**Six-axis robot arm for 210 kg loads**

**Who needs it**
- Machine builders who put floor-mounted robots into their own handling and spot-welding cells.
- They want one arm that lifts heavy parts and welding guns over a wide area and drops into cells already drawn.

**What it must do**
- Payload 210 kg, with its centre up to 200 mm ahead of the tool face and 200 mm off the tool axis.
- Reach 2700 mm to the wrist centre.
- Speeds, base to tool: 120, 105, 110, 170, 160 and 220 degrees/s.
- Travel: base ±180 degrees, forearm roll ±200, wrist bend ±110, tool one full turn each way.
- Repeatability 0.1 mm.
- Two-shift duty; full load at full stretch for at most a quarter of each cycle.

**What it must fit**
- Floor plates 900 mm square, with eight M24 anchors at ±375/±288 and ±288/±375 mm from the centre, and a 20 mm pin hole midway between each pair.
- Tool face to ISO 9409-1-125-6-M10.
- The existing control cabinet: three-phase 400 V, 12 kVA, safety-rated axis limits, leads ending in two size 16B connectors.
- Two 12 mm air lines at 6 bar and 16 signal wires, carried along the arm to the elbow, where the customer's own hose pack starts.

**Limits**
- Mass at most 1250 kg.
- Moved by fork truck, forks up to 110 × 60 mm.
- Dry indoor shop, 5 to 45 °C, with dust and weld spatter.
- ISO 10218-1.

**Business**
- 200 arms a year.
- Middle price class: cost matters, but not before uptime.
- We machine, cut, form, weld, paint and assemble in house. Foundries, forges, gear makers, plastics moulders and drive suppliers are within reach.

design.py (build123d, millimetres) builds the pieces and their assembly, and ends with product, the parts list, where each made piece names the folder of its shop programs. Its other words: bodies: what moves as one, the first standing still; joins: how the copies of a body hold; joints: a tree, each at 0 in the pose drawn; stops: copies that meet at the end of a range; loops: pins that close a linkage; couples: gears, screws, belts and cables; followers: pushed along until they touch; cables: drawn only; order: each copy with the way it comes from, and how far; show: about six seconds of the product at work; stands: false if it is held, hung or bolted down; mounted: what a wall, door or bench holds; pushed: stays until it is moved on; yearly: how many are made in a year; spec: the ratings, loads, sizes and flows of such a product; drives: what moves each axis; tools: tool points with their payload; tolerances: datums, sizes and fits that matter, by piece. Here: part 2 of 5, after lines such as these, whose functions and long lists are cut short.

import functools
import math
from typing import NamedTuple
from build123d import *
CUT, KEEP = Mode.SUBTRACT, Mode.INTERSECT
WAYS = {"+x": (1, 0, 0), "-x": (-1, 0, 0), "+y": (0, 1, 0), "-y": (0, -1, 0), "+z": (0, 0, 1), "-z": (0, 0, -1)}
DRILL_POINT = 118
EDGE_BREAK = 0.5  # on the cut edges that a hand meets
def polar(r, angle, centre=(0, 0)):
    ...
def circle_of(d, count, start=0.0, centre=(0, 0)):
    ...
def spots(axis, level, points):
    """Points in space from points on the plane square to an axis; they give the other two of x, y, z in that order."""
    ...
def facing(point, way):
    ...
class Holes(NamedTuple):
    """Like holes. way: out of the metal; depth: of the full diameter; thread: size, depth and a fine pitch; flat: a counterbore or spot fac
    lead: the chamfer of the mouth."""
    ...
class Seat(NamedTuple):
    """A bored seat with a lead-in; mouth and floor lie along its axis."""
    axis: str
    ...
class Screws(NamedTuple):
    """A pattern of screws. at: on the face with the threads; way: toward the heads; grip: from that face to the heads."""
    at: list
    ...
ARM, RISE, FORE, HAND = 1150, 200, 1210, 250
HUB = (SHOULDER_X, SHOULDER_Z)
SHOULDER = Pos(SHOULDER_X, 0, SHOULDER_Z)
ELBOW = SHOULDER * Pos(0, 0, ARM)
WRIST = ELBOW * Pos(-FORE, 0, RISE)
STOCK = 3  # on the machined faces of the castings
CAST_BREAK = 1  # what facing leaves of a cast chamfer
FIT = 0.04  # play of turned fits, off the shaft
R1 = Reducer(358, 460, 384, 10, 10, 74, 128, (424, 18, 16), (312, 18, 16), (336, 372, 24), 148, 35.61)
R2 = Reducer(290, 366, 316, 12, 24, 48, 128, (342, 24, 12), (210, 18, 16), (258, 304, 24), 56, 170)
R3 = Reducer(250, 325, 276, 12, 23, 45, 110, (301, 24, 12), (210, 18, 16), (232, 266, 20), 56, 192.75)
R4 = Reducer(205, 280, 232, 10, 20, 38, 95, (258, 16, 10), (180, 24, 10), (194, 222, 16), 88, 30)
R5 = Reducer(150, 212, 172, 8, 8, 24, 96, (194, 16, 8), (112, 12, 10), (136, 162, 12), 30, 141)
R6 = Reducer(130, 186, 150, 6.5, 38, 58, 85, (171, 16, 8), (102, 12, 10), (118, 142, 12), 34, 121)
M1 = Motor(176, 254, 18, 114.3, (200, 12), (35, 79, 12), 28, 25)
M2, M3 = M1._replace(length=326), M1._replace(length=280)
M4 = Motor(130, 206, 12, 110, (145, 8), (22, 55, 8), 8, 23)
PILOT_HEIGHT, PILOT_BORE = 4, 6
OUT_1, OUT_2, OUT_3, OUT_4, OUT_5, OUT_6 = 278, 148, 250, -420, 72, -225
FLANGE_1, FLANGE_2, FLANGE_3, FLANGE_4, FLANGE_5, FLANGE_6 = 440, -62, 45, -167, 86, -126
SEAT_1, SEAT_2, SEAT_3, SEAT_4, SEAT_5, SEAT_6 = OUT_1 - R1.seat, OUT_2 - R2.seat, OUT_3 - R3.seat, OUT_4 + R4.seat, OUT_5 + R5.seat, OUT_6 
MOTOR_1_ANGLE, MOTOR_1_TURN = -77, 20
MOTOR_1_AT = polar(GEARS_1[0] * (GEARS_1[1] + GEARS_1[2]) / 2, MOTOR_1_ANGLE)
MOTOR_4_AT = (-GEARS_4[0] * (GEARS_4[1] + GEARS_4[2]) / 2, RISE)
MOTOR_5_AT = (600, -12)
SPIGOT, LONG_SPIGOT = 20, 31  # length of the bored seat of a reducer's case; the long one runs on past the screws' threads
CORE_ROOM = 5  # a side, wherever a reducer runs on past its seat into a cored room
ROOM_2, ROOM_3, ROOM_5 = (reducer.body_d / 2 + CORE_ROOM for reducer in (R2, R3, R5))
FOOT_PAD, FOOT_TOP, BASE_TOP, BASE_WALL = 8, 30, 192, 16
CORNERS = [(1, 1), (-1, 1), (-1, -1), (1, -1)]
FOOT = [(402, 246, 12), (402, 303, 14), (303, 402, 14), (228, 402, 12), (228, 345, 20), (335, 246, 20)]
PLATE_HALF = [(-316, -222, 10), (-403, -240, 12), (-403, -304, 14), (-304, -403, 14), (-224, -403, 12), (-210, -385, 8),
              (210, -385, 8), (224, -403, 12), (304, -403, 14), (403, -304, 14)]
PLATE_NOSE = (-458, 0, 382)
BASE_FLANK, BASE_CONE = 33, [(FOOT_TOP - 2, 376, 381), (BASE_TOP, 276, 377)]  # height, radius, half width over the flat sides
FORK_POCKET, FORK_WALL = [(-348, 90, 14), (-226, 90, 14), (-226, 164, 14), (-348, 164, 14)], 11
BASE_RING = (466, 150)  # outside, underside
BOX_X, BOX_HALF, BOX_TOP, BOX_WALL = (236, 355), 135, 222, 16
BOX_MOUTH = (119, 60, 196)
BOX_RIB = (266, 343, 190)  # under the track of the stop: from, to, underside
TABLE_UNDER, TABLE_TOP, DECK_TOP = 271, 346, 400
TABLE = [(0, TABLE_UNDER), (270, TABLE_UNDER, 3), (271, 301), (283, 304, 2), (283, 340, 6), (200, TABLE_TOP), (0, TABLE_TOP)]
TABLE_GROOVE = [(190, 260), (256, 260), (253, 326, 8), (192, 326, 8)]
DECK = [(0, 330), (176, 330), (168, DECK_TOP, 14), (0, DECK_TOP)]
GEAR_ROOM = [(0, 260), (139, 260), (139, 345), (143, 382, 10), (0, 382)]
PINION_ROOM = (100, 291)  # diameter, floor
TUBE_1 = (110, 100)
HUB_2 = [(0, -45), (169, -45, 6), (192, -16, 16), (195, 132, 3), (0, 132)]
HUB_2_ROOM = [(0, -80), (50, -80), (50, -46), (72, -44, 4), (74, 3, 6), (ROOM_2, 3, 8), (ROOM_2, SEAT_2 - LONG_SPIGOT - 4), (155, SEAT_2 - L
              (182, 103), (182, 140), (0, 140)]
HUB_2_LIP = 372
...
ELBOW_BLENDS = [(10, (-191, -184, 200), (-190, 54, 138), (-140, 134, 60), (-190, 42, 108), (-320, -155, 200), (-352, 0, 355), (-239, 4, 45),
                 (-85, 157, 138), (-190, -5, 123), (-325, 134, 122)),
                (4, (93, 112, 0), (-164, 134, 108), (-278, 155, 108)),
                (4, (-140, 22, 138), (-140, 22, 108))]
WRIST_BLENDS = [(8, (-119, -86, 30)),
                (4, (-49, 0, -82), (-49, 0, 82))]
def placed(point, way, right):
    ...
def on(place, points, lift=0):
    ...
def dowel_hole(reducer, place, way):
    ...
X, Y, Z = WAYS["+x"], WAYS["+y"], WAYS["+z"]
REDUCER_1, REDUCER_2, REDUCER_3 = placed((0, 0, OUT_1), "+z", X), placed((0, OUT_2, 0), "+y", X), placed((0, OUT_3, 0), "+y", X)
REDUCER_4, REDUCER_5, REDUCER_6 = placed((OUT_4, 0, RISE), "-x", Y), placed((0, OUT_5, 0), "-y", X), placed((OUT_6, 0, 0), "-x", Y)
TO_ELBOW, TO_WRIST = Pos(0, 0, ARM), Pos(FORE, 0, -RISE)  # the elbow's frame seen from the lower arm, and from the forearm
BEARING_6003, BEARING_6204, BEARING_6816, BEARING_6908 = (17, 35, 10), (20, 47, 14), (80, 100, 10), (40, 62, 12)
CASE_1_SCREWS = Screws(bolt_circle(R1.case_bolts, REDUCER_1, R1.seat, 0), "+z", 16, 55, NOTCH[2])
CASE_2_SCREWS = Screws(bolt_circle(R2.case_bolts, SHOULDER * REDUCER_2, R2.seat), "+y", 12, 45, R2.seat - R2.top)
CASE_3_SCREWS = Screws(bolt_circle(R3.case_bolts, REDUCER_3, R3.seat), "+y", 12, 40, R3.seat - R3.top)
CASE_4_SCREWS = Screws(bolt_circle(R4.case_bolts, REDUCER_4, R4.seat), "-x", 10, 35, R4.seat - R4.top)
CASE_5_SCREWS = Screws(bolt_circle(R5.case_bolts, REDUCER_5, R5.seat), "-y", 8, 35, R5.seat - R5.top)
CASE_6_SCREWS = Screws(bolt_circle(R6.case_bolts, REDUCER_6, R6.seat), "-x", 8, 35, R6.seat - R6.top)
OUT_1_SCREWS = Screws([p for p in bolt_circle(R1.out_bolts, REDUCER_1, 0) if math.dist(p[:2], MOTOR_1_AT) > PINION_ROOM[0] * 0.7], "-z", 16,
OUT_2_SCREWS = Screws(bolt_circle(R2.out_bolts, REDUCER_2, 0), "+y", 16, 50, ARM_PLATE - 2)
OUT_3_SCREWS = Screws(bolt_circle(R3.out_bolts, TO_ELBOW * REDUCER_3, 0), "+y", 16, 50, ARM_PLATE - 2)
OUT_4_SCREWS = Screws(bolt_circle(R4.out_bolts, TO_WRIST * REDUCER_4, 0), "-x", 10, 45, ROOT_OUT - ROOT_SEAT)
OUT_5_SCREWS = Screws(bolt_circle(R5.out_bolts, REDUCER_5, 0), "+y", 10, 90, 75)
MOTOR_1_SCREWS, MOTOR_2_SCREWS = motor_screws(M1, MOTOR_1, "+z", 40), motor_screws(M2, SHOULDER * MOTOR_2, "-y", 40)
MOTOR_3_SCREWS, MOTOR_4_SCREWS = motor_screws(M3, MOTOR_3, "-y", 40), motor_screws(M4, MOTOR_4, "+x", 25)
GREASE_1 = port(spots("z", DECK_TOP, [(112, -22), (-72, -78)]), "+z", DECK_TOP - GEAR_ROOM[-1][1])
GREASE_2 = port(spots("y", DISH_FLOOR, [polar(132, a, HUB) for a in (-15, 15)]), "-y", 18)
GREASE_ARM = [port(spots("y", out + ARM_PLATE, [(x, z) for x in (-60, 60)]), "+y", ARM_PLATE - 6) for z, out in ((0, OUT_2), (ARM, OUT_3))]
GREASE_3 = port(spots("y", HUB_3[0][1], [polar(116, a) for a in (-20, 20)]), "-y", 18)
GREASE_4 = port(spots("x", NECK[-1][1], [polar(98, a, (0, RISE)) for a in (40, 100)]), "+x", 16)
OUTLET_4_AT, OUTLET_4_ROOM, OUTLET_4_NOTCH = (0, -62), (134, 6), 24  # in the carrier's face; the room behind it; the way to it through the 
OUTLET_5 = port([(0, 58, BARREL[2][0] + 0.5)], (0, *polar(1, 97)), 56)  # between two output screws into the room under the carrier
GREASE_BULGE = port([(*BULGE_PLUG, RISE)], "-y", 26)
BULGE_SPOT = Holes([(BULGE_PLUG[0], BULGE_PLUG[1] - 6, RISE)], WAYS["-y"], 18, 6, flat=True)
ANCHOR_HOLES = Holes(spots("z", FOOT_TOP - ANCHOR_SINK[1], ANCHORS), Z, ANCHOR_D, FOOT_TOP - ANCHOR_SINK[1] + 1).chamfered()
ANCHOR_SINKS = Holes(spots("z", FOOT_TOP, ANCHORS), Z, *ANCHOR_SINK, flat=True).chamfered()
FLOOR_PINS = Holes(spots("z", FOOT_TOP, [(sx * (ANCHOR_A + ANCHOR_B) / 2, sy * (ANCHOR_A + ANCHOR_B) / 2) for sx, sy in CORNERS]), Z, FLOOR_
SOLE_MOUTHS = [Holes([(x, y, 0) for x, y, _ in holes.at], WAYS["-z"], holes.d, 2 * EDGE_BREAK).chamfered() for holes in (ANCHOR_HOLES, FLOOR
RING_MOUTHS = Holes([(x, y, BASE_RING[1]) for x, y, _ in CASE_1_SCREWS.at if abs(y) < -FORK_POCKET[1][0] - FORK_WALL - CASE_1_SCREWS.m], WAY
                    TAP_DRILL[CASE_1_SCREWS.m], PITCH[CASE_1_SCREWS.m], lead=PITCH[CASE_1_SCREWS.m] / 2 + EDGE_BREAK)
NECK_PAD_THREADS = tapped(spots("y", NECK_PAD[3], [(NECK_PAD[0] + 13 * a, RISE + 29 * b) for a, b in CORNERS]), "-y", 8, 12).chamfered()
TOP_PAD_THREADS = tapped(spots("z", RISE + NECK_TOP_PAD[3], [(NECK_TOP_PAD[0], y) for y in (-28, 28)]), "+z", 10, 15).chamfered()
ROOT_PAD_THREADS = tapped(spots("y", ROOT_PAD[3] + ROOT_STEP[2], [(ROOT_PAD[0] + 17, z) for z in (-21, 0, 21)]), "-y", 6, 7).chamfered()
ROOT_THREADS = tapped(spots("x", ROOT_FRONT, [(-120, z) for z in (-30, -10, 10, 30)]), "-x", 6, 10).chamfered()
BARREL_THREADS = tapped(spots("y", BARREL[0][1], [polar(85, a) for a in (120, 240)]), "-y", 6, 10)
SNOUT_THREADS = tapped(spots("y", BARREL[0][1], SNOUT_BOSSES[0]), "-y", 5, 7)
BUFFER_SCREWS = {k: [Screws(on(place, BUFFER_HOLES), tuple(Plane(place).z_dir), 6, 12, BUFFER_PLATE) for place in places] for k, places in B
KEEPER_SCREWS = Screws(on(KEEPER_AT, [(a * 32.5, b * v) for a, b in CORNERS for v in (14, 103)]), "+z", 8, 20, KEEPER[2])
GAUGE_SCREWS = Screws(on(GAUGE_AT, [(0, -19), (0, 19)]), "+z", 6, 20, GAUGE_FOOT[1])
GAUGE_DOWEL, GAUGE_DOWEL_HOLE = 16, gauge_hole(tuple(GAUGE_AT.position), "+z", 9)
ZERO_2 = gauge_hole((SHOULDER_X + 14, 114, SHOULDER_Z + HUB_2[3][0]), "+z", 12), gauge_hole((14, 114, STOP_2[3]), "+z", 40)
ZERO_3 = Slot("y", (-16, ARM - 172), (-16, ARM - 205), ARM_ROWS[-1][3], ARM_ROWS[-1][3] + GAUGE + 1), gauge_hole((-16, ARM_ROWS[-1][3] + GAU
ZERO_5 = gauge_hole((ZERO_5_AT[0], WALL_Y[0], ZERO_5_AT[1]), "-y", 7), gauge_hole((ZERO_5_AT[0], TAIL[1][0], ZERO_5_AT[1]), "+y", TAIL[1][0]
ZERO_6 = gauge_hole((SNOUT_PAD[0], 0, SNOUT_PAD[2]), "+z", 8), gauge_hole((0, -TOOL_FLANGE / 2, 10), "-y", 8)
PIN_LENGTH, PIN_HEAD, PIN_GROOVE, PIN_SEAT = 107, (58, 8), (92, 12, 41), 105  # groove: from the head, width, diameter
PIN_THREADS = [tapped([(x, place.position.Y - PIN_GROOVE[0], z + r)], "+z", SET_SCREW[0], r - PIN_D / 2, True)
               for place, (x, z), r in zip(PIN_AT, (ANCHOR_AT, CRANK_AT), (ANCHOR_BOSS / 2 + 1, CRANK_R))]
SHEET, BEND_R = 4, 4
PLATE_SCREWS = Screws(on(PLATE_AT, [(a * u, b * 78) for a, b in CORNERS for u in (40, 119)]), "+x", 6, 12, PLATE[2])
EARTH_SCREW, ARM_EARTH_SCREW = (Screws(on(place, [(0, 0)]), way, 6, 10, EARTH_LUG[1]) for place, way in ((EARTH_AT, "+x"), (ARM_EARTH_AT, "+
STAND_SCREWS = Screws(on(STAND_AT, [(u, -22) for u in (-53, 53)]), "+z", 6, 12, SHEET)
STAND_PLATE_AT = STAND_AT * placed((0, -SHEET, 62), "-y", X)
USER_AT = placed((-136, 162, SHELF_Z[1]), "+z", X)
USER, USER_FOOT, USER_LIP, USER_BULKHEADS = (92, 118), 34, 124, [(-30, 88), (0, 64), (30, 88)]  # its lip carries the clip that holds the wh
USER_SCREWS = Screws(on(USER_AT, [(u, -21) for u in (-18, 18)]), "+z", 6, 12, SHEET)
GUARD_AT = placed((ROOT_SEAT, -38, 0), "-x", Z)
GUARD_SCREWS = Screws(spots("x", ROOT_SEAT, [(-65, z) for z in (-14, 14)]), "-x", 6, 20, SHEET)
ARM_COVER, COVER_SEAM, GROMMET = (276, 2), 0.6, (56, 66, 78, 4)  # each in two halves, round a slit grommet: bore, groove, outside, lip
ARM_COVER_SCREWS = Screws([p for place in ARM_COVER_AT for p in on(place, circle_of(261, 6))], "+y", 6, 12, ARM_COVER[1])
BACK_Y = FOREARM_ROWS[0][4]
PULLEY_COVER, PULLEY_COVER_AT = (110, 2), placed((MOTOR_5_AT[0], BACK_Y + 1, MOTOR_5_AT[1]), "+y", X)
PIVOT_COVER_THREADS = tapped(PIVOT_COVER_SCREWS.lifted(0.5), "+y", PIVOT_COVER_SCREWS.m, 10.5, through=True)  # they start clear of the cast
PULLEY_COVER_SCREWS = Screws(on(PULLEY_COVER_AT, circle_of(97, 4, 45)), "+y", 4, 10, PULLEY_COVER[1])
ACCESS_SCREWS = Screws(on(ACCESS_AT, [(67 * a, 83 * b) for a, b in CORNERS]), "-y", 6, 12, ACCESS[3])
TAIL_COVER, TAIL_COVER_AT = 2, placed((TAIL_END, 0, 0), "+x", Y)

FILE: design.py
TAIL_SCREWS = Screws(spots("x", TAIL_END, [(y, z) for y in (-72, 56) for z in (-54, 54)]), "+x", 4, 10, TAIL_COVER)

# ---- Motor 5 on its slotted plate
MOTOR_PLATE_AT = placed((MOTOR_5_AT[0], PAD_Y, MOTOR_5_AT[1]), "-y", X)
SLOT_WASHER = (8.4, 16, 1.6)  # ISO 7089, 300 HV, across each slot: bore, outside, thickness
MOTOR_PLATE_SCREWS = Screws(on(MOTOR_PLATE_AT, MOTOR_SLOTS), "-y", 8, 25, MOTOR_PLATE[2] + SLOT_WASHER[2])
TENSIONER, TENSIONER_AT = (15, 64, 20), placed((526, PAD_Y, MOTOR_5_AT[1]), "-y", X)
TENSIONER_SCREWS = Screws(on(TENSIONER_AT, [(0, -11), (0, 11)]), "-y", 6, 30, TENSIONER[2])
JACK_NUT = (6, 10, 5.2)  # ISO 4032
JACK_FACE = TENSIONER_AT.position.X - TENSIONER[0] / 2
JACK_SCREWS = Screws(on(TENSIONER_AT, [(-TENSIONER[0] / 2, v) for v in (-24, 24)], 7), "-x", 6, 30, 30 - (MOTOR_5_AT[0] - MOTOR_PLATE[0] / 2 - JACK_FACE))

# ---- Conduit and cable box
POWER_D, ENCODER_D, AIR_D, USER_D, EARTH_D = {1: 14, 2: 14, 3: 14, 4: 11, 5: 11, 6: 11}, 6.5, 12, 9, 5  # cables and hoses
FOREARM_POWER_D, BAND = 9, 2.4  # beyond the elbow the power lines are single cores of 2.4: laid up in a screen and a sleeve, and round axis 5 side by side
CONDUIT, CONDUIT_R, CONDUIT_X, CONDUIT_Y, CONDUIT_Z = (32, 2), 64, (205, 695), 60, 56
BUSH, GLAND_LENGTH, IN_CONDUIT = (24, 28.4, 8, 2), 16, 5  # bore, ribs, length, flange; the gland at the other end grips both cables
CONDUIT_SLEEVE = (34, 0.9, 320, 418)  # diameter, wall, from, to
CLAMP_X, CLAMP, CLAMP_GAP, CLAMP_CAP = (390, 477, 678), (56, 15), 2, 21
CLAMP_AT = [placed((x - CLAMP[1] / 2, CONDUIT_Y, CONDUIT_Z), "+x", Z) for x in CLAMP_X]
CLAMP_SCREWS = Screws(spots("y", PAD_Y, [(x, CONDUIT_Z + z) for x in CLAMP_X for z in (-22, 22)]), "-y", 5, 70, PAD_Y - CONDUIT_Y + CLAMP_CAP)
OVAL_AT, OVAL_BORE = placed((0, OVAL_Y[0], 0), "-y", X), OVAL_PILOT[0] + 1
OVAL_SCREWS = Screws(on(OVAL_AT, [(-121, 0), (-90, -30), (-90, 30)]), "-y", 5, 12, 3)
RING, RING_AT = (2 * OVAL[0], BEARING_6816[2]), placed((0, OVAL_Y[1], 0), "-y", X)
RING_SPIGOT = (OVAL_PILOT[0] - FIT / 2, 94, OVAL_Y[0] - OVAL_Y[1] + OVAL_PILOT[1] - 1)  # through the oval plate into the pilot: outside, bore, length
RING_SCREWS = Screws(on(OVAL_AT, circle_of(120, 8)), "-y", 4, 20, 12.5)
BOX_TILT, BOX_Y = 12.5, -122
CABLE_BOX_AT = placed((0, BOX_Y, 0), "-y", (polar(1, BOX_TILT)[0], 0, polar(1, BOX_TILT)[1]))
CABLE_BOX, CABLE_BOX_HIGH, CABLE_BOX_WALL, CABLE_BOX_FLOOR, CABLE_BOX_SOLE = (52, 40, 210), 34, 13, 6, 6
CABLE_BOX_COLLAR, CABLE_BOX_HUB, CABLE_BOX_BORE, LID = 116, 11.5, 73, (5, 4)  # lid: thickness, edge radius
CABLE_BOX_LUG = [(160, -20), (166, -68, 8), (224, -68, 8), (226, -20)]
LID_AT = CABLE_BOX_AT * Pos(0, 0, CABLE_BOX_HIGH)
LID_SCREWS = Screws(on(LID_AT, [(-44, 0), (CABLE_BOX[2] + 32, 0), *[(u, side * v) for u, v in ((14, 43.2), (100, 38.3), (186, 33.4)) for side in (1, -1)]]), "-y", 4, 12, LID[0])
CONDUIT_FLANGE, CONDUIT_FLANGE_THICK = [(166, -68, 8), (224, -68, 8), (240, 34, 20), (184, 34, 20)], 6
CONDUIT_FLANGE_AT = CABLE_BOX_AT * Pos(0, 0, -CONDUIT_FLANGE_THICK)
CONDUIT_SCREWS = Screws(on(CABLE_BOX_AT, [(178, -58), (212, -58)]), "-y", 5, 12, CABLE_BOX_SOLE)
CONDUIT_MOUTH = Holes([(CONDUIT_X[0], BOX_Y, CONDUIT_Z)], Y, CONDUIT[0] - 2 * CONDUIT[1], CABLE_BOX_SOLE, flat=True)
# Motor 6's cables part at two plugs in the box. From there they wind 3.5 times round axis 5 as two flat bands, 13 wide, between the mandrel and the wall
# of a nylon guide. Over 125 degrees each way the outer band runs from radius 25.4 to 31.1 and the inner from 22.3 to 27.2: 9 thicknesses at the tightest
COUPLER, COUPLER_EAR, COIL_TURNS, COIL_R = (16, 52), (12, 10, 2), 3.5, (28, 24.5)  # ear: reach, width, thickness
GUIDE, GUIDE_BORE, GUIDE_END, GUIDE_WINGS, GUIDE_ROOF, GUIDE_PLAY = (39, 68), 33, -36, 45, 3, 0.3  # mandrel and wall; in the mandrel; its wings key it in the box
COUPLER_AT = [CABLE_BOX_AT * Pos(106, side * 10, CABLE_BOX_FLOOR) * Rot(0, 0, 90 - 90 * side) for side in (1, -1)]
COUPLER_SCREWS = Screws([on(place, [(0, COUPLER_EAR[0] + 1)])[0] for place in COUPLER_AT], "-y", 4, 8, COUPLER_EAR[2])


# ---- Rubber-lined clips, DIN 3016, drawn closed on their bundles. Each link holds the harness on both sides of each axis, so no plug is pulled
class Clip(NamedTuple):
    """at: its screw, on the face with the thread; tab: the way from the ring to the screw."""
    bore: float
    body: str
    at: tuple
    way: str
    tab: str
    length: float = 10
    spacer: float = 0

    def place(self):
        return placed(self.at, self.way, WAYS[self.tab]) * Pos(0, 0, self.spacer)

    def screw(self):
        return Screws([self.at], self.way, 6, self.length, CLIP_TAB[2] + self.spacer)

    def centre(self, along=0):
        return tuple((FRAMES[self.body] * self.place() * Pos(-self.bore / 2 - CLIP_TAB[0], along, self.bore / 2 + CLIP_WALL)).position)


FRAMES = {"base": Location(), "turntable": Location(), "lower arm": SHOULDER, "elbow": ELBOW, "forearm": WRIST, "wrist": WRIST}
CLIP_WALL, CLIP_WIDTH, CLIP_TAB, CLIP_SPACER, TRUNK_D = 3, 18, (15, 15, 2), (6.4, 16), 40  # tab: from the bore to the screw, width, thickness
CLIP_SINK = 2  # the spacers in the lower arm stand on spot faces
BASE_CLIPS = [(*polar(R1.case_bolts[0] / 2, side * 180 / R1.case_bolts[1]), BASE_RING[1]) for side in (1, -1)]
CLIPS = {1: Clip(TRUNK_D, "base", BASE_CLIPS[0], "-z", "+y"), 2: Clip(TRUNK_D, "turntable", (176, 120, BRACKET_STRUT[5][1]), "+z", "+x"),
         3: Clip(26, "elbow", (-80, 108, SHELF_Z[1]), "+z", "-x", 50, 40),
         4: Clip(28, "base", BASE_CLIPS[1], "-z", "+y"), 5: Clip(28, "turntable", on(STAND_PLATE_AT, [(62, 70)], SHEET)[0], "-y", "+x", 8),
         6: Clip(TRUNK_D, "lower arm", (TRUNK_D / 2 + CLIP_TAB[0], OUT_2 + ARM_PLATE - CLIP_SINK, 72), "+y", "+x", 35, 20),
         7: Clip(TRUNK_D, "lower arm", (TRUNK_D / 2 + CLIP_TAB[0], OUT_3 + ARM_PLATE - CLIP_SINK, ARM - 72), "+y", "+x", 35, 20),
         8: Clip(FOREARM_POWER_D + ENCODER_D, "forearm", on(GUARD_AT, [(-4, 0)], 42)[0], "+y", "-z", 6), 9: Clip(14.5, "wrist", (CLIP_WIDTH / 2, COIL_FLOOR, -4), "-y", "+z"),
         10: Clip(TRUNK_D, "elbow", on(USER_AT, [(-16, USER_LIP - 12)], USER[1] - SHEET)[0], "-z", "-x", 6), 11: Clip(20, "elbow", (-60, 103, SHELF_Z[1]), "+z", "+y")}
CLIP_SCREWS = {n: CLIPS[n].screw() for n in CLIPS}
CLIP_SPOTS = [Holes(CLIP_SCREWS[n].lifted(CLIP_SINK + 1), Y, CLIP_SPACER[1] + 2, CLIP_SINK + 1, flat=True) for n in (6, 7)]


# ---- Features
def level(axis, w):
    return {"x": Plane.YZ.offset(w), "y": Plane.XZ.offset(-w), "z": Plane.XY.offset(w)}[axis]


def outline(points, cubic=False):
    """A face through corners (u, v), or (u, v, radius) where they are rounded; for lofts, the roundings are cubics."""
    corners, runs = [Vector(p[0], p[1]) for p in points], []
    for k, corner in enumerate(corners):
        radius = points[k][2] if len(points[k]) > 2 else 0
        back, on = (corners[k - 1] - corner).normalized(), (corners[(k + 1) % len(corners)] - corner).normalized()
        half = math.radians(back.get_angle(on)) / 2
        reach = radius / math.tan(half)
        handle = reach - 4 / 3 * radius * math.tan((math.pi / 2 - half) / 2)
        middle = (corner + back * handle, corner + on * handle) if cubic else (corner + (back + on).normalized() * (radius / math.sin(half) - radius),)
        runs.append((corner + back * reach, *middle, corner + on * reach) if radius else (corner,))
    edges = []
    for run, following in zip(runs, runs[1:] + runs[:1]):
        if len(run) > 1:
            edges.append(Edge.make_bezier(*run) if cubic else Edge.make_three_point_arc(*run))
        if (following[0] - run[-1]).length > 1e-6:
            edges.append(Edge.make_line(run[-1], following[0]))
    return Face(Wire(edges))


def inset(points, by):
    """The same corners with every side moved inward."""
    corners = [Vector(p[0], p[1]) for p in points]
    hand = math.copysign(1, sum(a.cross(b).Z for a, b in zip(corners, corners[1:] + corners[:1])))
    moved = []
    for k, corner in enumerate(corners):
        come, go = (corner - corners[k - 1]).normalized(), (corners[(k + 1) % len(corners)] - corner).normalized()
        a, b = Vector(-come.Y, come.X) * hand, Vector(-go.Y, go.X) * hand
        point = corner + (a + b) * (by / (1 + a.dot(b)))
        radius = points[k][2] if len(points[k]) > 2 else 0
        moved.append((point.X, point.Y, radius and max(radius - by * math.copysign(1, come.cross(go).Z * hand), 1)))
    return moved


def oblong(u, v, width, height, radius=0, turn=0):
    corners = [Vector(a * width / 2, b * height / 2).rotate(Axis.Z, turn) for a, b in ((-1, -1), (1, -1), (1, 1), (-1, 1))]
    return [(u + c.X, v + c.Y, radius) for c in corners]


def pear(r0, r1, distance, turn=0):
    """Two circles, at the origin and further along, with their tangents."""
    lean = math.degrees(math.acos((r0 - r1) / distance))
    far, big, small = polar(distance, turn), (180 - lean) / 2, lean / 2
    return [polar(r1 / math.cos(math.radians(small)), turn + a, far) + (r1,) for a in (-small, small)] + \
           [polar(r0 / math.cos(math.radians(big)), turn + 180 + a) + (r0,) for a in (-big, big)]


def prism(axis, points, start, end, draft=0, edge=0, mode=Mode.ADD):
    """An outline drawn out along an axis; it narrows by the draft toward its end, whose edge may be rounded."""
    first = level(axis, start) * outline(points)
    if not draft and not edge:
        return extrude(first, end - start, dir=WAYS["+" + axis], mode=mode)
    last = level(axis, end) * outline(inset(points, abs(end - start) * math.tan(math.radians(draft))))
    body = Solid.make_loft([first.outer_wire(), last.outer_wire()], ruled=True)
    if edge:
        body = body.fillet(edge, body.faces().sort_by(Axis((0, 0, 0), WAYS["+" + axis]))[-1 if end > start else 0].edges())
    return add(body, mode=mode)


def turned(axis, profile, at=(0, 0), mode=Mode.ADD):
    """A profile of (radius, place along the axis) revolved."""
    centre, way = Vector(spots(axis, 0, [at])[0]), Vector(WAYS["+" + axis])
    seam = Vector(0, 1, 0) if axis != "y" else Vector(0, 0, -1)
    return revolve(Plane(centre, x_dir=seam, z_dir=seam.cross(way)) * outline(profile), Axis(centre, way), mode=mode)


def disc(axis, d, start, end, at=(0, 0), bore=0, mode=Mode.ADD):
    return turned(axis, [(bore / 2, start), (d / 2, start), (d / 2, end), (bore / 2, end)], at, mode)


def boss(axis, d, root, face, at=(0, 0)):
    """A round boss with stock on its face. No cutter gets round it, so its edge is cast chamfered, deeper than the stock."""
    out, edge = math.copysign(1, face - root), STOCK + CAST_BREAK
    return turned(axis, [(0, root), (d / 2, root), (d / 2, face - out * CAST_BREAK), (d / 2 - edge, face + out * STOCK), (0, face + out * STOCK)], at)


def rim(part, point):
    """The outline of the flat face that a point lies on."""
    return next(face for face in part.faces().filter_by(GeomType.PLANE) if face.is_inside(point)).outer_wire()


def break_rims(part, *points):
    chamfer([edge for point in points for edge in rim(part, point).edges()], EDGE_BREAK)


def break_mouth(axis, points, mouth, floor):
    """Chamfers the mouth of a milled pocket."""
    way = math.copysign(1, floor - mouth)
    prism(axis, inset(points, -EDGE_BREAK - 1), mouth - way, mouth + 2 * EDGE_BREAK * way, draft=45, mode=CUT)


def bore_out(*seats):
    for axis, d, mouth, floor, at, lead in seats:
        way = math.copysign(1, floor - mouth)
        turned(axis, [(0, mouth - way), (d / 2 + lead + 1, mouth - way), (d / 2, mouth + lead * way), (d / 2, floor), (0, floor)], at, CUT)


def mill_out(*slots):
    for axis, start, end, mouth, floor, width in slots:
        run = Vector(end) - Vector(start)
        with BuildSketch(level(axis, floor)) as section:
            with Locations((Vector(start) + Vector(end)) / 2):
                SlotCenterToCenter(run.length, width, math.degrees(math.atan2(run.Y, run.X)))
        extrude(section.sketch, mouth - floor + math.copysign(1, mouth - floor), dir=WAYS["+" + axis], mode=CUT)


def drill(*patterns):
    for holes in patterns:
        r, point = holes.d / 2, 0 if holes.flat else holes.d / 2 / math.tan(math.radians(DRILL_POINT / 2))
        mouth = [(holes.mouth() / 2, 0)] + [(holes.mouth() / 2 - holes.lead, -holes.lead)] * bool(holes.lead)
        thread = [(holes.thread[0] / 2, -holes.thread[1]), (r, -holes.thread[1])] if holes.thread else []
        tool = Solid.revolve(Plane.XZ * outline([(0, 0), *mouth, *thread, (r, -holes.depth), (0, -holes.depth - point)]), 360, Axis.Z)
        with Locations(*[facing(p, holes.way) for p in holes.at]):
            add(tool, mode=CUT)


def evenly(rows, step=40):
    """Rows at even steps, on curves through the given ones that never overshoot."""
    rates = [[(v - u) / (b[0] - a[0]) for u, v in zip(a, b)] for a, b in zip(rows, rows[1:])]
    flat = [1] + [0] * (len(rows[0]) - 1)
    slopes = [flat, *([2 * p * q / (p + q) if p * q > 0 else 0 for p, q in zip(a, b)] for a, b in zip(rates, rates[1:])), flat]
    count, out = round((rows[-1][0] - rows[0][0]) / step), []
    for i in range(count + 1):
        s = rows[0][0] + (rows[-1][0] - rows[0][0]) * i / count
        k = max(k for k in range(len(rows) - 1) if rows[k][0] <= s)
        h = rows[k + 1][0] - rows[k][0]
        t = (s - rows[k][0]) / h
        out.append([(1 + 2 * t) * (1 - t) ** 2 * a + t * (1 - t) ** 2 * h * p + t * t * (3 - 2 * t) * b + t * t * (t - 1) * h * q
                    for a, b, p, q in zip(rows[k], rows[k + 1], slopes[k], slopes[k + 1])])
    return out


def flowing(axis, sections, ends):
    """A link lofted through (place, outline) sections; at the ends named, the section turns half round about y and closes it."""
    faces = [level(axis, w) * outline(points, True) for w, points in sections]
    parts = [Solid.make_loft([f.outer_wire() for f in faces])]
    for k in ends:
        w = sections[k][0]
        across, out = Vector(1, 0, 0) if axis == "z" else Vector(0, 0, 1), Vector(WAYS["+" + axis]) * (1 if k else -1)
        centre = Vector(spots(axis, w, [(0, 0)])[0])
        half = faces[k].split(Plane(centre, z_dir=across), Keep.TOP)
        parts.append(Solid.revolve(half, 180, Axis(centre, across.cross(out))))
    return parts[0].fuse(*parts[1:], tol=1e-4)


def field(middle, heading, width, height, depth, radius):
    """A shallow cast recess for a sign, on an upright wall."""
    wall = Plane(middle, x_dir=(*polar(1, heading + 90), 0), z_dir=(*polar(1, heading), 0))
    extrude(wall.offset(-depth) * outline(oblong(0, 0, width, height, radius)), depth + 6, dir=wall.z_dir, taper=-10, mode=CUT)


def blend(part, blends):
    """Cast radii: for each (radius, points), the edges whose middles lie nearest to the points, and those that run on from them."""
    for radius, *points in blends:
        middles = [(edge @ 0.5, edge) for edge in part.edges()]
        fillet([min(middles, key=lambda middle: (middle[0] - Vector(point)).length)[1] for point in points], radius)


# ---- Castings, with their stock
def base_section(radius, half):
    nose = radius / math.cos(math.radians(BASE_FLANK))
    side = nose - half * math.tan(math.radians(BASE_FLANK))
    return [(-nose, 0, radius), (-side, -half, 6), (side, -half, 6), (nose, 0, radius), (side, half, 6), (-side, half, 6)]


def base_cone(wall=0):
    """The flared body, or with a wall the room inside it."""
    (z0, r0, half0), (z1, r1, half1) = BASE_CONE
    heights = (-STOCK - 30, z1 - wall - 4) if wall else (z0, z1)
    wires = []
    for z in heights:
        t = (max(z, -8) - z0) / (z1 - z0)
        wires.append((level("z", z) * outline(base_section(r0 + (r1 - r0) * t - wall * 1.6, half0 + (half1 - half0) * t - wall))).outer_wire())
    cone = Solid.make_loft(wires, ruled=True)
    return cone.fillet(5, cone.faces().sort_by(Axis.Z)[-1].edges())


def base_skin():
    plate = [PLATE_NOSE, *PLATE_HALF, *[(x, -y, r) for x, y, r in PLATE_HALF[::-1]]]
    with BuildPart() as skin:
        prism("z", plate, FOOT_PAD, FOOT_TOP, draft=2, edge=3)
        for sx, sy in CORNERS:
            prism("z", inset([(x * sx, y * sy, r) for x, y, r in FOOT], 0.5), FOOT_PAD, -STOCK, draft=2)
        add(base_cone().split(Plane.YZ.offset(BOX_X[1]), Keep.BOTTOM))
        prism("z", oblong(sum(BOX_X) / 2, 0, BOX_X[1] - BOX_X[0], 2 * BOX_HALF, 6), FOOT_TOP - 2, BOX_TOP, edge=4)
        turned("z", [(0, BASE_TOP - 2), (BASE_RING[0] / 2 + 1, BASE_TOP - 2), (BASE_RING[0] / 2, SEAT_1 - CAST_BREAK), (BASE_RING[0] / 2 - CAST_BREAK - STOCK, SEAT_1 + STOCK),
                     (0, SEAT_1 + STOCK)])
        blend(skin, BASE_BLENDS)
    return skin.part


@functools.cache
def base_casting():
    half, low, high = BOX_MOUTH
    with BuildPart() as base:
        add(base_skin())
        with BuildPart(mode=CUT):
            add(base_cone(BASE_WALL))
            for side in (1, -1):
                prism("x", [(y * side, z, r) for y, z, r in inset(FORK_POCKET, -FORK_WALL)], -420, 420, mode=CUT)
                prism("x", oblong(side * (FORK_POCKET[0][0] + FORK_POCKET[1][0] - 60) / 2, BASE_TOP - 50, 160, 100), -420, 420, mode=CUT)
        prism("x", oblong(0, (low + high) / 2, 2 * half, high - low, 10), BOX_X[0] + BOX_WALL, BOX_X[1] + 60, mode=CUT)
        prism("z", oblong(sum(BOX_RIB[:2]) / 2, 0, BOX_RIB[1] - BOX_RIB[0], 2 * half + 4), BOX_RIB[2], high + 1)
        disc("z", BASE_RING[0] - 2, BASE_RING[1], BASE_TOP)
        for side in (1, -1):
            prism("x", [(y * side, z, r) for y, z, r in FORK_POCKET], -420, 420, mode=CUT)
        disc("z", R1.body_d - 2 * STOCK, SEAT_1 - SPIGOT, SEAT_1 + 10, mode=CUT)
        disc("z", R1.body_d + 2 * CORE_ROOM, 0, SEAT_1 - SPIGOT, mode=CUT)
    return base.part


def shoulder_body():
    """The upright under the hub of axis 2, with the apron that sweeps round to motor 1."""
    with BuildPart() as body:
        prism("y", SHOULDER_SIDE, -300, 140)
        prism("z", SHOULDER_PLAN, 250, 700, mode=KEEP)
        blend(body, FLANK_BLENDS)
        turned("y", HUB_2, HUB)
        with BuildPart(mode=CUT):
            prism("y", BASIN_SIDE, -300, 0)
            disc("y", 2 * DISH_R, -300, 0, HUB)
            prism("x", oblong(BASIN_MOUTH[1] - 150, 600, 300, 600), BASIN_MOUTH[0], 0)
            prism("x", BASIN_END, -600, 0, mode=KEEP)
        prism("y", oblong(*HUB, M2.frame + 2, M2.frame + 2, 20), FLANGE_2 - STOCK, DISH_FLOOR + 1, draft=-4)
        with BuildPart():
            prism("z", APRON_WALL, TABLE_TOP - 10, APRON_TOP)
            prism("z", SHOULDER_PLAN, 250, 700, mode=KEEP)
        blend(body, SHOULDER_BLENDS)
    return body.part


def rear_bracket():
    """It carries the balancer, whose full pull stresses it to 179 MPa, where EN-GJS-500-7 yields at 320."""
    with BuildPart() as bracket:
        prism("y", BRACKET, *BRACKET_Y)
        prism("y", BRACKET_WINDOW, 0, 200, mode=CUT)
        prism("y", BRACKET_TOP, BRACKET_Y[0], BRACKET_TOP_Y)
        prism("y", BRACKET_STRUT, 4, BRACKET_FLANGE_Y)
        prism("y", HORN, *BRACKET_Y)
        turned("y", [(0, 0), (ANCHOR_BOSS / 2, 0, 3), (ANCHOR_BOSS / 2 + 1, BRACKET_FLANGE_Y + 10), (ANCHOR_BOSS / 2 - 6, ANCHOR_FACE + STOCK), (0, ANCHOR_FACE + STOCK)], ANCHOR_AT)
        blend(bracket, BRACKET_BLENDS)
    return bracket.part

def table_top():
    with BuildPart() as top:
        turned("z", TABLE)
        turned("z", DECK)
        prism("z", oblong(*MOTOR_1_AT, MOTOR_BLOCK, MOTOR_BLOCK, 0, MOTOR_1_TURN), TABLE_TOP - 10, FLANGE_1 + STOCK)
        for post in circle_of(M1.bolts[0], 4, MOTOR_1_TURN + 45, MOTOR_1_AT):
            disc("z", MOTOR_POST, TABLE_TOP - 10, FLANGE_1 + STOCK, post)
        blend(top, TABLE_BLENDS)
    return top.part


def turntable_skin():
    with BuildPart() as skin:
        add(table_top())
        add(shoulder_body())
        add(rear_bracket())
        for lug in STOP_2_LUGS:
            prism("y", lug, *STOP_2_Y)
        prism("y", NOSE_LUG, -32, 32)
        prism("z", oblong(sum(STRIKER[:2]) / 2, 0, STRIKER[1] - STRIKER[0], 2 * STRIKER[2], 3), STRIKER[3], NOSE_LUG[2][1] + 1)
        for tab in TABLE_TABS:
            prism("z", tab, *TABLE_TAB_Z)
        blend(skin, TURNTABLE_BLENDS)
        prism("z", oblong(*polar(278, MARK_1[0]), 16, MARK_1[2] + 6, 2, MARK_1[0]), MARK_1[1] - MARK_1[3] / 2 - 2, MARK_1[1] + MARK_1[3] / 2 + 2)
        prism("y", oblong(0, GATE_PAD[2], GATE_PAD[1], GATE_PAD[3], 4), 270, GATE_PAD[0] + STOCK)
        middle, heading, width, height = FLANK_PAD
        prism("z", oblong(*middle[:2], 20, width, 3, heading), middle[2] - height / 2, middle[2] + height / 2)
        turned("z", [(0, ANCHOR_AT[1] + 30), (BOSS_PAD[1] / 2 + 1, ANCHOR_AT[1] + 30), (BOSS_PAD[1] / 2, BOSS_PAD[2], 3), (0, BOSS_PAD[2])], BOSS_PAD[0])
        field((*polar(286, MARK_1[0]), MARK_1[1]), MARK_1[0], MARK_1[2] - 6, MARK_1[3] - 10, 3, 13)
        field(*LABEL, 6, 6)
    return skin.part


def shoulder_room():
    with BuildPart() as room:
        prism("x", SHOULDER_ROOM_END, -600, 0)
        prism("y", inset(SHOULDER_SIDE, SHOULDER_WALL), -300, 140, mode=KEEP)
        prism("z", inset(SHOULDER_PLAN, SHOULDER_WALL), 250, 700, mode=KEEP)
        disc("y", HUB_2_LIP + 18, -30, 140, HUB, mode=CUT)
        prism("x", FRONT_WINDOW, -560, -380)
        prism("y", SIDE_WINDOW, 100, 140)
        prism("z", oblong(*NOSE_POCKET), NOSE_LUG[1][1] + 10, TABLE_TOP)
        turned("z", DECK, mode=CUT)
        disc("z", 2 * TABLE[2][0] + 4, TABLE_UNDER, TABLE_TOP, mode=CUT)
    return room.part


@functools.cache
def turntable_casting():
    with BuildPart() as table:
        add(turntable_skin())
        add(shoulder_room(), mode=CUT)
        disc("y", PIN_D - 2 * STOCK, 0, 200, ANCHOR_AT, mode=CUT)
        disc("y", PIN_D + 1, 0, PIN_SEAT, ANCHOR_AT, mode=CUT)
        # grease rooms
        turned("z", TABLE_GROOVE, mode=CUT)
        disc("z", PINION_ROOM[0] + 30, OUT_1, TABLE_TOP - 12, MOTOR_1_AT)
        turned("z", GEAR_ROOM, mode=CUT)
        disc("z", R1.out_d - 2 * STOCK, 260, OUT_1 - STOCK, mode=CUT)
        disc("z", PINION_ROOM[0], PINION_ROOM[1], FLANGE_1 + 10, MOTOR_1_AT, mode=CUT)
        disc("z", TUBE_1[0] - 2 * STOCK, 300, DECK_TOP + 10, mode=CUT)
        turned("y", HUB_2_ROOM, HUB, mode=CUT)
    return table.part


def arm_section(x0, x1, y0, y1, near, far):
    lean = math.tan(math.radians(ARM_DRAFT))
    a, b = (ARM_PARTING - y0) * lean, (y1 - ARM_PARTING) * lean
    return [(x0 + a, y0, near), (x1 - a, y0, near), (x1, ARM_PARTING), (x1 - b, y1, far), (x0 + b, y1, far), (x0, ARM_PARTING)]


def elbow_recess():
    """The recess for the elbow, which leaves the stop block of axis 3."""
    top = (0, ARM_TOP)
    front, rear = [polar(-depth / math.cos(math.radians(STOP_3_HALF)), 270 + side * STOP_3_HALF, top) for side, depth in zip((-1, 1), ARM_SHOULDERS)]
    return [(-260, front[1]), front, top, rear, (260, rear[1] - 12), (260, ARM_TOP + 260), (-260, ARM_TOP + 260)]


def arm_room():
    sections = []
    for (z, x0, x1, _, y1, _, far), (_, y0) in zip(evenly(ARM_ROWS), evenly(ARM_ROOM_NEAR)):
        x0, x1, y1 = x0 + ARM_WALL + 3, x1 - ARM_WALL - 3, y1 - ARM_WALL - 1
        sections.append((z, [(x0, y0, 16), (x1, y0, 16), (x1, y1, far - 10), (x0, y1, far - 10)]))
    with BuildPart() as room:
        add(flowing("z", sections, (0, -1)))
        prism("y", inset(elbow_recess(), -ARM_WALL), 150, ARM_RECESS + ARM_WALL, mode=CUT)
        disc("y", 2 * (STOP_3_R + ARM_WALL), 150, OUT_3 + ARM_PLATE, (0, ARM_TOP), mode=CUT)
        prism("y", inset(ARM_SCALLOP, -ARM_WALL), 150, SCALLOP_FLOOR + ARM_WALL, mode=CUT)
    return room.part


def arm_skin():
    a0, a1, r0, r1, face = STOP_2
    with BuildPart() as skin:
        add(flowing("z", [(row[0], arm_section(*row[1:])) for row in evenly(ARM_ROWS)], (0, -1)))
        with BuildPart(mode=CUT):
            prism("y", elbow_recess(), 150, ARM_RECESS)
            disc("y", 2 * STOP_3_R, 150, ARM_RECESS, (0, ARM_TOP))
        # stop block of axis 2
        with BuildPart():
            prism("y", [polar(r0 - 20, a0), polar(r1, a0) + (4,), polar(r1 - 2, 90), polar(r1, a1) + (4,), polar(r0 - 20, a1)], face, 200)
            disc("y", 2 * r0, 0, ARM_ROWS[0][3] + 1, mode=CUT)
            prism("x", STOP_2_RIB, -27, -5)
            prism("z", oblong(0, face, 3, 4), r0 - 5, r1 + 5, mode=CUT)
        prism("y", ARM_SCALLOP, 150, SCALLOP_FLOOR, mode=CUT)
        blend(skin, ARM_BLENDS)
        for x, z, width, height, y in ARM_FIELDS:
            field((x, y, z), 270, width, height, 4, height / 2 - 1)
        prism("y", oblong(6, ARM_TOP - STOP_3_R - 4, 3, 26), 180, ARM_ROWS[-1][3] + 3, mode=CUT)
        prism("y", ARM_LUG, ARM_ROWS[0][3] - 2, 170)
        # clevis for the balancer's rod
        with BuildPart():
            x, z = CRANK_AT
            prism("y", [(170, z - 2 * CRANK_R), (x + CRANK_R, z - CRANK_R + 10, CRANK_R - 2), (x + CRANK_R, z + CRANK_R, CRANK_R - 14), (170, z + CRANK_R)], CRANK_Y[0], CRANK_Y[1] + STOCK)
            disc("y", 700, BALANCER_Y - CRANK_GAP / 2, BALANCER_Y + CRANK_GAP / 2, mode=CUT)
        for z, y in ((0, ARM_ROWS[0][4]), (ARM_TOP, ARM_ROWS[-1][4])):
            disc("y", ARM_COVER[0] + 2, y - 10, y + 1 + STOCK, (0, z))
    return skin.part


@functools.cache
def arm_casting():
    with BuildPart() as arm:
        add(arm_skin())
        add(arm_room(), mode=CUT)
        for z, out, reducer in ((0, OUT_2, R2), (ARM_TOP, OUT_3, R3)):
            disc("y", ARM_MOUTH, out + ARM_PLATE + 30, 420, (0, z), mode=CUT)
            disc("y", reducer.out_d - 2 * STOCK, out - 20, out - STOCK, (0, z), mode=CUT)
            disc("y", ARM_CENTRE, out - 20, out + 6, (0, z), mode=CUT)
        prism("y", oblong(*ARM_WINDOW, 11), 200, 260, mode=CUT)
        disc("y", PIN_D - 2 * STOCK, CRANK_Y[0] - 10, CRANK_Y[1] + 10, CRANK_AT, mode=CUT)
    height, length = ARM_PIECE
    low, high = (arm.part.solid().split(level("z", height), side) for side in (Keep.BOTTOM, Keep.TOP))
    piece = Solid.extrude(low.faces().sort_by(Axis.Z)[-1], Vector(0, 0, length))
    with BuildPart() as longer:
        add(low.fuse(piece, Pos(0, 0, length) * high, glue=True))
    return longer.part


def elbow_gusset():
    with BuildPart() as gusset:
        prism("y", GUSSET_SIDE, -200, 200)
        prism("x", GUSSET_END, -300, 0, mode=KEEP)
        with BuildPart(mode=CUT):
            prism("y", GUSSET_POCKET_SIDE, -200, 200)
            prism("x", GUSSET_POCKET_END, -300, 0, mode=KEEP)
        blend(gusset, GUSSET_BLENDS)
    return gusset.part


def stop_3_lug(a0, a1):
    return [polar(160, a0), polar(STOP_3_OUT, a0) + (4,), polar(STOP_3_OUT, a1) + (4,), polar(160, a1)]


def elbow_skin():
    axis_4 = (0, RISE)
    with BuildPart() as elbow:
        add(elbow_gusset())
        prism("y", WEB, *WEB_Y)
        prism("z", SHELF, *SHELF_Z)
        turned("y", HUB_3)
        prism("y", oblong(0, 0, M3.frame + 2, M3.frame + 2, 20), FLANGE_3 - STOCK, WEB_Y[0] + 1, draft=-3)
        turned("x", NECK, axis_4)
        turned("x", BULGE, (BULGE_Y, RISE))
        prism("x", oblong(*MOTOR_4_AT, M4.frame + 2, M4.frame + 2, 10), MOTOR_4_PLATE, FLANGE_4 + STOCK)
        boss("x", NECK_SEAL_BOSS[0], NECK[-1][1] - 1, NECK_SEAL_BOSS[1], axis_4)
        prism("y", oblong(NECK_PAD[0], RISE, *NECK_PAD[1:3], 5), -140, NECK_PAD[3], draft=3, edge=1.5)
        prism("z", oblong(NECK_TOP_PAD[0], 0, *NECK_TOP_PAD[1:3], 5), RISE + 140, RISE + NECK_TOP_PAD[3], draft=3, edge=1.5)
        for angles in STOP_3_LUGS:
            prism("y", stop_3_lug(*angles), *STOP_3_Y)
        blend(elbow, ELBOW_BLENDS)
    return elbow.part


@functools.cache
def elbow_casting():
    axis_4 = (0, RISE)
    with BuildPart() as elbow:
        add(elbow_skin())
        with BuildPart(mode=CUT):
            prism("y", GUSSET_RELIEF, GUSSET_END[-1][0], WEB_Y[1], edge=4)
            prism("y", stop_3_lug(*STOP_3_LUGS[0]), *STOP_3_Y, mode=CUT)
        turned("x", NECK_ROOM, axis_4, mode=CUT)
        disc("x", NECK_ROOM[-3][0] * 2, NECK[-1][1], NECK_SEAL_BOSS[1] + 10, axis_4, mode=CUT)
        disc("x", *PINION_4_LUG, MOTOR_4_AT)
        (behind, before, floor), core = PINION_4_ROOM, BEARING_6908[1] / 2 - STOCK
        turned("x", [(0, FLANGE_4 + 10), (behind / 2, FLANGE_4 + 10), (behind / 2, PINION_4_LUG[1]), (core, PINION_4_LUG[1]), (core, PINION_4_LUG[2]),
                     (before / 2, PINION_4_LUG[2]), (before / 2, floor, 6), (0, floor)], MOTOR_4_AT, CUT)
        turned("y", HUB_3_ROOM, mode=CUT)
        side, radius, floor = HUB_3_CORNERS
        prism("y", oblong(0, 0, side, side, radius), HUB_3_ROOM[4][1] + 1, floor, draft=1.5, edge=5, mode=CUT)
    return elbow.part


def forearm_section(edge, high, middle, back, back_high, radius):
    return [(edge, -high, 3), (FOREARM_PARTING, -middle), (back, -back_high, radius), (back, back_high, radius), (FOREARM_PARTING, middle), (edge, high, 3)]


@functools.cache
def forearm_casting():
    flare = CHANNEL_HALF + CHANNEL_FLARE * (WALL_Y[0] + 200)
    with BuildPart() as forearm:
        add(flowing("x", [(row[0], forearm_section(*row[1:])) for row in evenly(FOREARM_ROWS)], (0,)))
        turned("x", ROOT)
        prism("y", oblong(ROOT_PAD[0], 0, *ROOT_PAD[1:3], 2), -125, ROOT_PAD[3])
        disc("x", 2 * ROOT[-2][0], ROOT[-1][1] + 3, ROOT_END + 10, mode=CUT)
        # the open channel, whose flanges blend into the root
        with BuildPart(mode=CUT):
            prism("x", [(-200, -flare), (WALL_Y[0], -CHANNEL_HALF, 6), (WALL_Y[0], CHANNEL_HALF, 6), (-200, flare)], -150, ROOT_FRONT)
            ends = [(level("y", y) * outline([(-160, -half), (ROOT_FRONT, -half, CHANNEL_BLEND), (ROOT_FRONT, half, CHANNEL_BLEND), (-160, half)])).outer_wire()
                    for y, half in ((WALL_Y[0], CHANNEL_HALF), (-200, flare))]
            add(Solid.make_loft(ends, ruled=True), mode=KEEP)
        # closed belt room behind the wall
        rooms = [(x, [(WALL_Y[1], -half, 3), (back, -half, 5), (back, half, 5), (WALL_Y[1], half, 3)]) for x, back, half in evenly(BELT_ROOM)]
        add(flowing("x", rooms, (0,)), mode=CUT)
        prism("x", oblong(ROOT_CORE[0], 0, *ROOT_CORE[1:3], 8), BELT_ROOM[-1][0] - 1, ROOT_CORE[3], draft=2, edge=6, mode=CUT)
        angle, r0, r1, wide, deep = ZERO_LINE
        prism("y", oblong(*polar((r0 + r1) / 2, angle), r1 - r0, wide, 1, angle), WALL_Y[0] - 1, WALL_Y[0] + deep, mode=CUT)
        boss("y", PIVOT_BOSS[0], PIVOT_BOSS[1], PAD_Y)
        # a cross rib runs the boss out into both side walls, and keeps the belt room square under the wrist's torque
        with BuildPart():
            (thick, radius), (floor, high, corner), side, back = PIVOT_RIB, BELT_WINDOW, ROOM_5 + 1, BELT_ROOM[0][1] + 1
            toe = side + thick + radius + 1
            upper = [(side + thick, side, radius), (toe, side), (toe, side + 2), (0, side + 2)]
            prism("y", upper + [(x, -z, *r) for x, z, *r in reversed(upper)], WALL_Y[1] - 1, back)
            prism("y", oblong(0, 0, 2 * side, 2 * side, radius), PIVOT_BOSS[1], back, mode=CUT)
            prism("x", oblong((floor + back) / 2, 0, back - floor, high, corner), 0, toe, mode=CUT)
        disc("y", PULLEY_COVER[0] + 4, BACK_Y - 5, PULLEY_COVER_AT.position.Y, MOTOR_5_AT)
        x0, x1, half = MOTOR_PAD
        prism("y", oblong((x0 + x1) / 2, 0, x1 - x0, 2 * half, 6), PAD_Y - STOCK, WALL_Y[0] + 1)
        disc("y", R5.body_d - 2 * STOCK, 80, PIVOT_BOSS[1], mode=CUT)
        disc("y", PIVOT_MOUTH, 170, BACK_Y + 10, mode=CUT)
        disc("y", MOTOR_MOUTH, 170, BACK_Y + 10, MOTOR_5_AT, mode=CUT)
        prism("y", oblong(*MOTOR_5_AT, *MOTOR_HOLE, MOTOR_HOLE[1] / 2 - 1), 80, 120, mode=CUT)
        prism("y", oblong(ACCESS_MOUTH[0], -20, *ACCESS_MOUTH[1:], 14), 80, 120, mode=CUT)
        disc("x", OUTLET_4_NOTCH, ROOT_FRONT - 1, ROOT_END, OUTLET_4_AT, mode=CUT)
        disc("x", R4.out_d - 2 * STOCK, ROOT_OUT + STOCK, ROOT_END, mode=CUT)
        disc("x", ROOT_RELIEF[0], ROOT_OUT - ROOT_RELIEF[1], ROOT_END, mode=CUT)
        # the recess for the screw heads and the cable way, with their mouths cast chamfered
        mouth, recess, way = ROOT_FACE / 2 + EDGE_BREAK, ROOT_FACE / 2 - 1, ROOT_BORE / 2
        turned("x", [(0, ROOT_FRONT - 1), (mouth, ROOT_FRONT - 1), (mouth, ROOT_FRONT), (recess, ROOT_FRONT + mouth - recess), (recess, ROOT_SEAT - STOCK),
                     (way + CAST_BREAK + STOCK, ROOT_SEAT - STOCK), (way, ROOT_SEAT + CAST_BREAK), (way, ROOT_END), (0, ROOT_END)], mode=CUT)
    return forearm.part


def wrist_skin():
    with BuildPart() as wrist:
        turned("x", SNOUT)
        turned("y", BARREL)
        prism("x", TAIL, 0, TAIL_END)
        prism("y", pear(*OVAL, 180), -50, OVAL_Y[0] - STOCK)
        blend(wrist, WRIST_BLENDS)
        turned("x", SNOUT_BAND)
        x, side, top = SNOUT_PAD
        prism("z", oblong(x, 0, side + 2, side + 2, 4), top - 12, top, draft=4, edge=1)
        for at in SNOUT_BOSSES[0]:
            disc("y", SNOUT_BOSSES[1], BARREL[0][1], -40, at)
        (x, z), (width, near) = ZERO_5_AT, ZERO_5_LUG
        prism("y", [(x - width / 2, z - width), (x + width / 2, z - width), (x + width / 2, z + width / 2, 8), (x - width / 2, z + width / 2, 8)], near, TAIL[1][0])
    return wrist.part


@functools.cache
def wrist_casting():
    r0, r1, a0, a1, deep = KIDNEY
    with BuildPart() as wrist:
        add(wrist_skin())
        disc("y", PIVOT_RELIEF[0], PIVOT_RELIEF[1], 120, mode=CUT)
        disc("y", PIVOT_HUB[0], 60, PIVOT_HUB[1])
        disc("y", R5.out_d - 2 * STOCK, OUT_5 + STOCK, 120, mode=CUT)
        turned("y", [(0, OUT_5 - PIVOT_ROOM[1]), (PIVOT_ROOM[0] / 2, OUT_5 - PIVOT_ROOM[1], 2), (PIVOT_ROOM[0] / 2, 120), (0, 120)], mode=CUT)
        for side in (1, -1):
            bow = [polar(r / math.cos(math.radians(a1 - a0) / 2), side * (a0 + a1) / 2) + (r - 20,) for r in (r1, r0)]
            ends = [polar(r, side * a) + (5,) for a in (a0, a1) for r in (r0, r1)]
            prism("y", [ends[0], ends[1], bow[0], ends[3], ends[2], bow[1]], TAIL[0][0] - 1, BARREL[0][1] + deep, mode=CUT)
        turned("x", SNOUT_ROOM, mode=CUT)
        prism("x", MOTOR_ROOM, -130, TAIL_END + 10, mode=CUT)
        prism("x", CABLE_LANE, LANE_START, TAIL_END + 10, mode=CUT)
        prism("x", TAIL_CORE, TAIL_CORE_START, TAIL_END + 10, mode=CUT)
        prism("y", OVAL_CORE, MOTOR_ROOM[0][0] + 1, OVAL_CORE_FLOOR, draft=8, edge=4, mode=CUT)
        disc("y", OVAL_PILOT[0] - 2 * STOCK, -120, COIL_FLOOR, mode=CUT)
    return wrist.part


# ---- Links: the castings, machined
BASE_HOLES = [ANCHOR_SINKS, ANCHOR_HOLES, FLOOR_PINS, CASE_1_SCREWS.threads(SEAT_1 - BASE_RING[1]), KEEPER_SCREWS.threads(), GAUGE_SCREWS.threads(), GAUGE_DOWEL_HOLE,
              PLATE_SCREWS.threads(), EARTH_SCREW.threads(), CLIP_SCREWS[1].threads(), CLIP_SCREWS[4].threads(), *SOLE_MOUTHS, RING_MOUTHS]
TURNTABLE_HOLES = [GREASE_1, GREASE_2, OUT_1_SCREWS.threads(), dowel_hole(R1, REDUCER_1, "-z"), MOTOR_1_SCREWS.threads(), MOTOR_2_SCREWS.threads(), CASE_2_SCREWS.threads(),
                   *[pair.threads() for pair in BUFFER_SCREWS[2]], PIN_THREADS[0], STAND_SCREWS.threads(), CLIP_SCREWS[2].threads(BRACKET_STRUT[5][1] - BRACKET_STRUT[6][1]), ZERO_2[0]]
ARM_HOLES = [*GREASE_ARM, *CLIP_SPOTS, OUT_2_SCREWS.sinks(3), OUT_2_SCREWS.holes(), OUT_3_SCREWS.sinks(3), OUT_3_SCREWS.holes(), dowel_hole(R2, REDUCER_2, "-y"),
             dowel_hole(R3, TO_ELBOW * REDUCER_3, "-y"), ARM_COVER_SCREWS.threads(15), PIN_THREADS[1], CLIP_SCREWS[6].threads(), CLIP_SCREWS[7].threads(),
             ARM_EARTH_SCREW.threads(), ZERO_2[1]]

ELBOW_HOLES = [GREASE_3, GREASE_4, BULGE_SPOT, GREASE_BULGE, CASE_3_SCREWS.threads(), CASE_4_SCREWS.threads(), MOTOR_3_SCREWS.threads(),
               MOTOR_4_SCREWS.threads(FLANGE_4 - MOTOR_4_PLATE), *[pair.threads() for pair in BUFFER_SCREWS[3]], NECK_PAD_THREADS, TOP_PAD_THREADS, USER_SCREWS.threads(),
               CLIP_SCREWS[3].threads(), CLIP_SCREWS[11].threads(), ZERO_3[1]]
FOREARM_HOLES = [OUT_4_SCREWS.holes(), dowel_hole(R4, TO_WRIST * REDUCER_4, "+x"), GUARD_SCREWS.threads(ROOT_OUT - ROOT_SEAT), CASE_5_SCREWS.threads(),
                 *[screws.threads(WALL_Y[1] - screws.at[0][1]) for screws in (MOTOR_PLATE_SCREWS, TENSIONER_SCREWS, CLAMP_SCREWS, ACCESS_SCREWS)],
                 PIVOT_COVER_THREADS, PULLEY_COVER_SCREWS.threads(11), ROOT_PAD_THREADS, ROOT_THREADS, ZERO_5[0]]
WRIST_HOLES = [CASE_6_SCREWS.threads(), OUT_5_SCREWS.threads(OUT_5 - MOTOR_ROOM[1][0] + 4), dowel_hole(R5, REDUCER_5, "+y"), ZERO_5[1], OVAL_SCREWS.threads(), RING_SCREWS.threads(),
               TAIL_SCREWS.threads(), BARREL_THREADS, SNOUT_THREADS, CLIP_SCREWS[9].threads(MOTOR_ROOM[0][0] - COIL_FLOOR), ZERO_6[0], OUTLET_5]
CASE_SEAT_1, OUT_SEAT_1 = Seat("z", R1.body_d, SEAT_1, SEAT_1 - SPIGOT - 1), Seat("z", R1.out_d, TABLE_UNDER, OUT_1)
CASE_SEAT_2, OUT_SEAT_2 = Seat("y", R2.body_d, SEAT_2, SEAT_2 - LONG_SPIGOT - 5, HUB), Seat("y", R2.out_d, ARM_ROWS[0][3], OUT_2)
CASE_SEAT_3, OUT_SEAT_3 = Seat("y", R3.body_d, SEAT_3, SEAT_3 - LONG_SPIGOT - 5), Seat("y", R3.out_d, ARM_RECESS, OUT_3, (0, ARM))
CASE_SEAT_4, OUT_SEAT_4 = Seat("x", R4.body_d, SEAT_4, NECK_ROOM[2][1] + 4, (0, RISE)), Seat("x", R4.out_d, ROOT[-1][1], ROOT_OUT)
CASE_SEAT_5, OUT_SEAT_5 = Seat("y", R5.body_d, SEAT_5, PIVOT_BOSS[1] + STOCK), Seat("y", R5.out_d, PIVOT_HUB[1], OUT_5)
CASE_SEAT_6 = Seat("x", R6.body_d, SEAT_6, SNOUT_ROOM[3][1] + 1)
RING_SEAT = Seat("y", OVAL_PILOT[0], OVAL_Y[0], OVAL_Y[0] + OVAL_PILOT[1], lead=0.5)
RECESS_2, RECESS_3 = Seat("y", HUB_2_LIP, HUB_2[-1][1], SEAT_2, HUB), Seat("y", HUB_3_LIP, HUB_3[-1][1], SEAT_3)
PILOT_1, PILOT_2 = Seat("z", M1.pilot, FLANGE_1, FLANGE_1 - PILOT_BORE, MOTOR_1_AT), Seat("y", M2.pilot, FLANGE_2, FLANGE_2 + PILOT_BORE, HUB)
PILOT_3, PILOT_4 = Seat("y", M3.pilot, FLANGE_3, FLANGE_3 + PILOT_BORE), Seat("x", M4.pilot, FLANGE_4, FLANGE_4 - PILOT_BORE, MOTOR_4_AT)
TUBE_SEAT, SEAL_SEAT = Seat("z", TUBE_1[0], GEAR_ROOM[-1][1], DECK_TOP + 1), Seat("x", TUBE_4_SEAL[0], NECK_SEAL_BOSS[1], NECK_SEAL_BOSS[1] - TUBE_4_SEAL[1] - 1, (0, RISE))
PINION_4_SEAT = Seat("x", BEARING_6908[1], PINION_4_LUG[1], PINION_4_LUG[2] - 1, MOTOR_4_AT)
ANCHOR_SEAT, CRANK_SEAT = Seat("y", PIN_D, ANCHOR_FACE, PIN_SEAT - 1, ANCHOR_AT), Seat("y", PIN_D, CRANK_Y[1], CRANK_Y[0] - 1, CRANK_AT)
# What the cutter sweeps on the flat pads
FACE_1, FACE_2 = oblong(*MOTOR_1_AT, M1.frame + 20, M1.frame + 20, 9, MOTOR_1_TURN), oblong(*HUB, M2.frame + 10, M2.frame + 10, 9)
FACE_3, FACE_4 = oblong(0, 0, M3.frame + 10, M3.frame + 10, 9), oblong(*MOTOR_4_AT, M4.frame + 10, M4.frame + 10, 9)
FACE_5, GATE_FACE = oblong(sum(MOTOR_PAD[:2]) / 2, 0, MOTOR_PAD[1] - MOTOR_PAD[0] + 4, 2 * MOTOR_PAD[2] + 4, 9), oblong(0, GATE_PAD[2], GATE_PAD[1] + 10, GATE_PAD[3] + 10, 9)
COVER_FACE, CRANK_FACE, PIVOT_FACE, ROOT_FACE = ARM_COVER[0] + 10, 2 * CRANK_R - 14, PIVOT_BOSS[0] + 10, 2 * WALL_Y[0] - 2
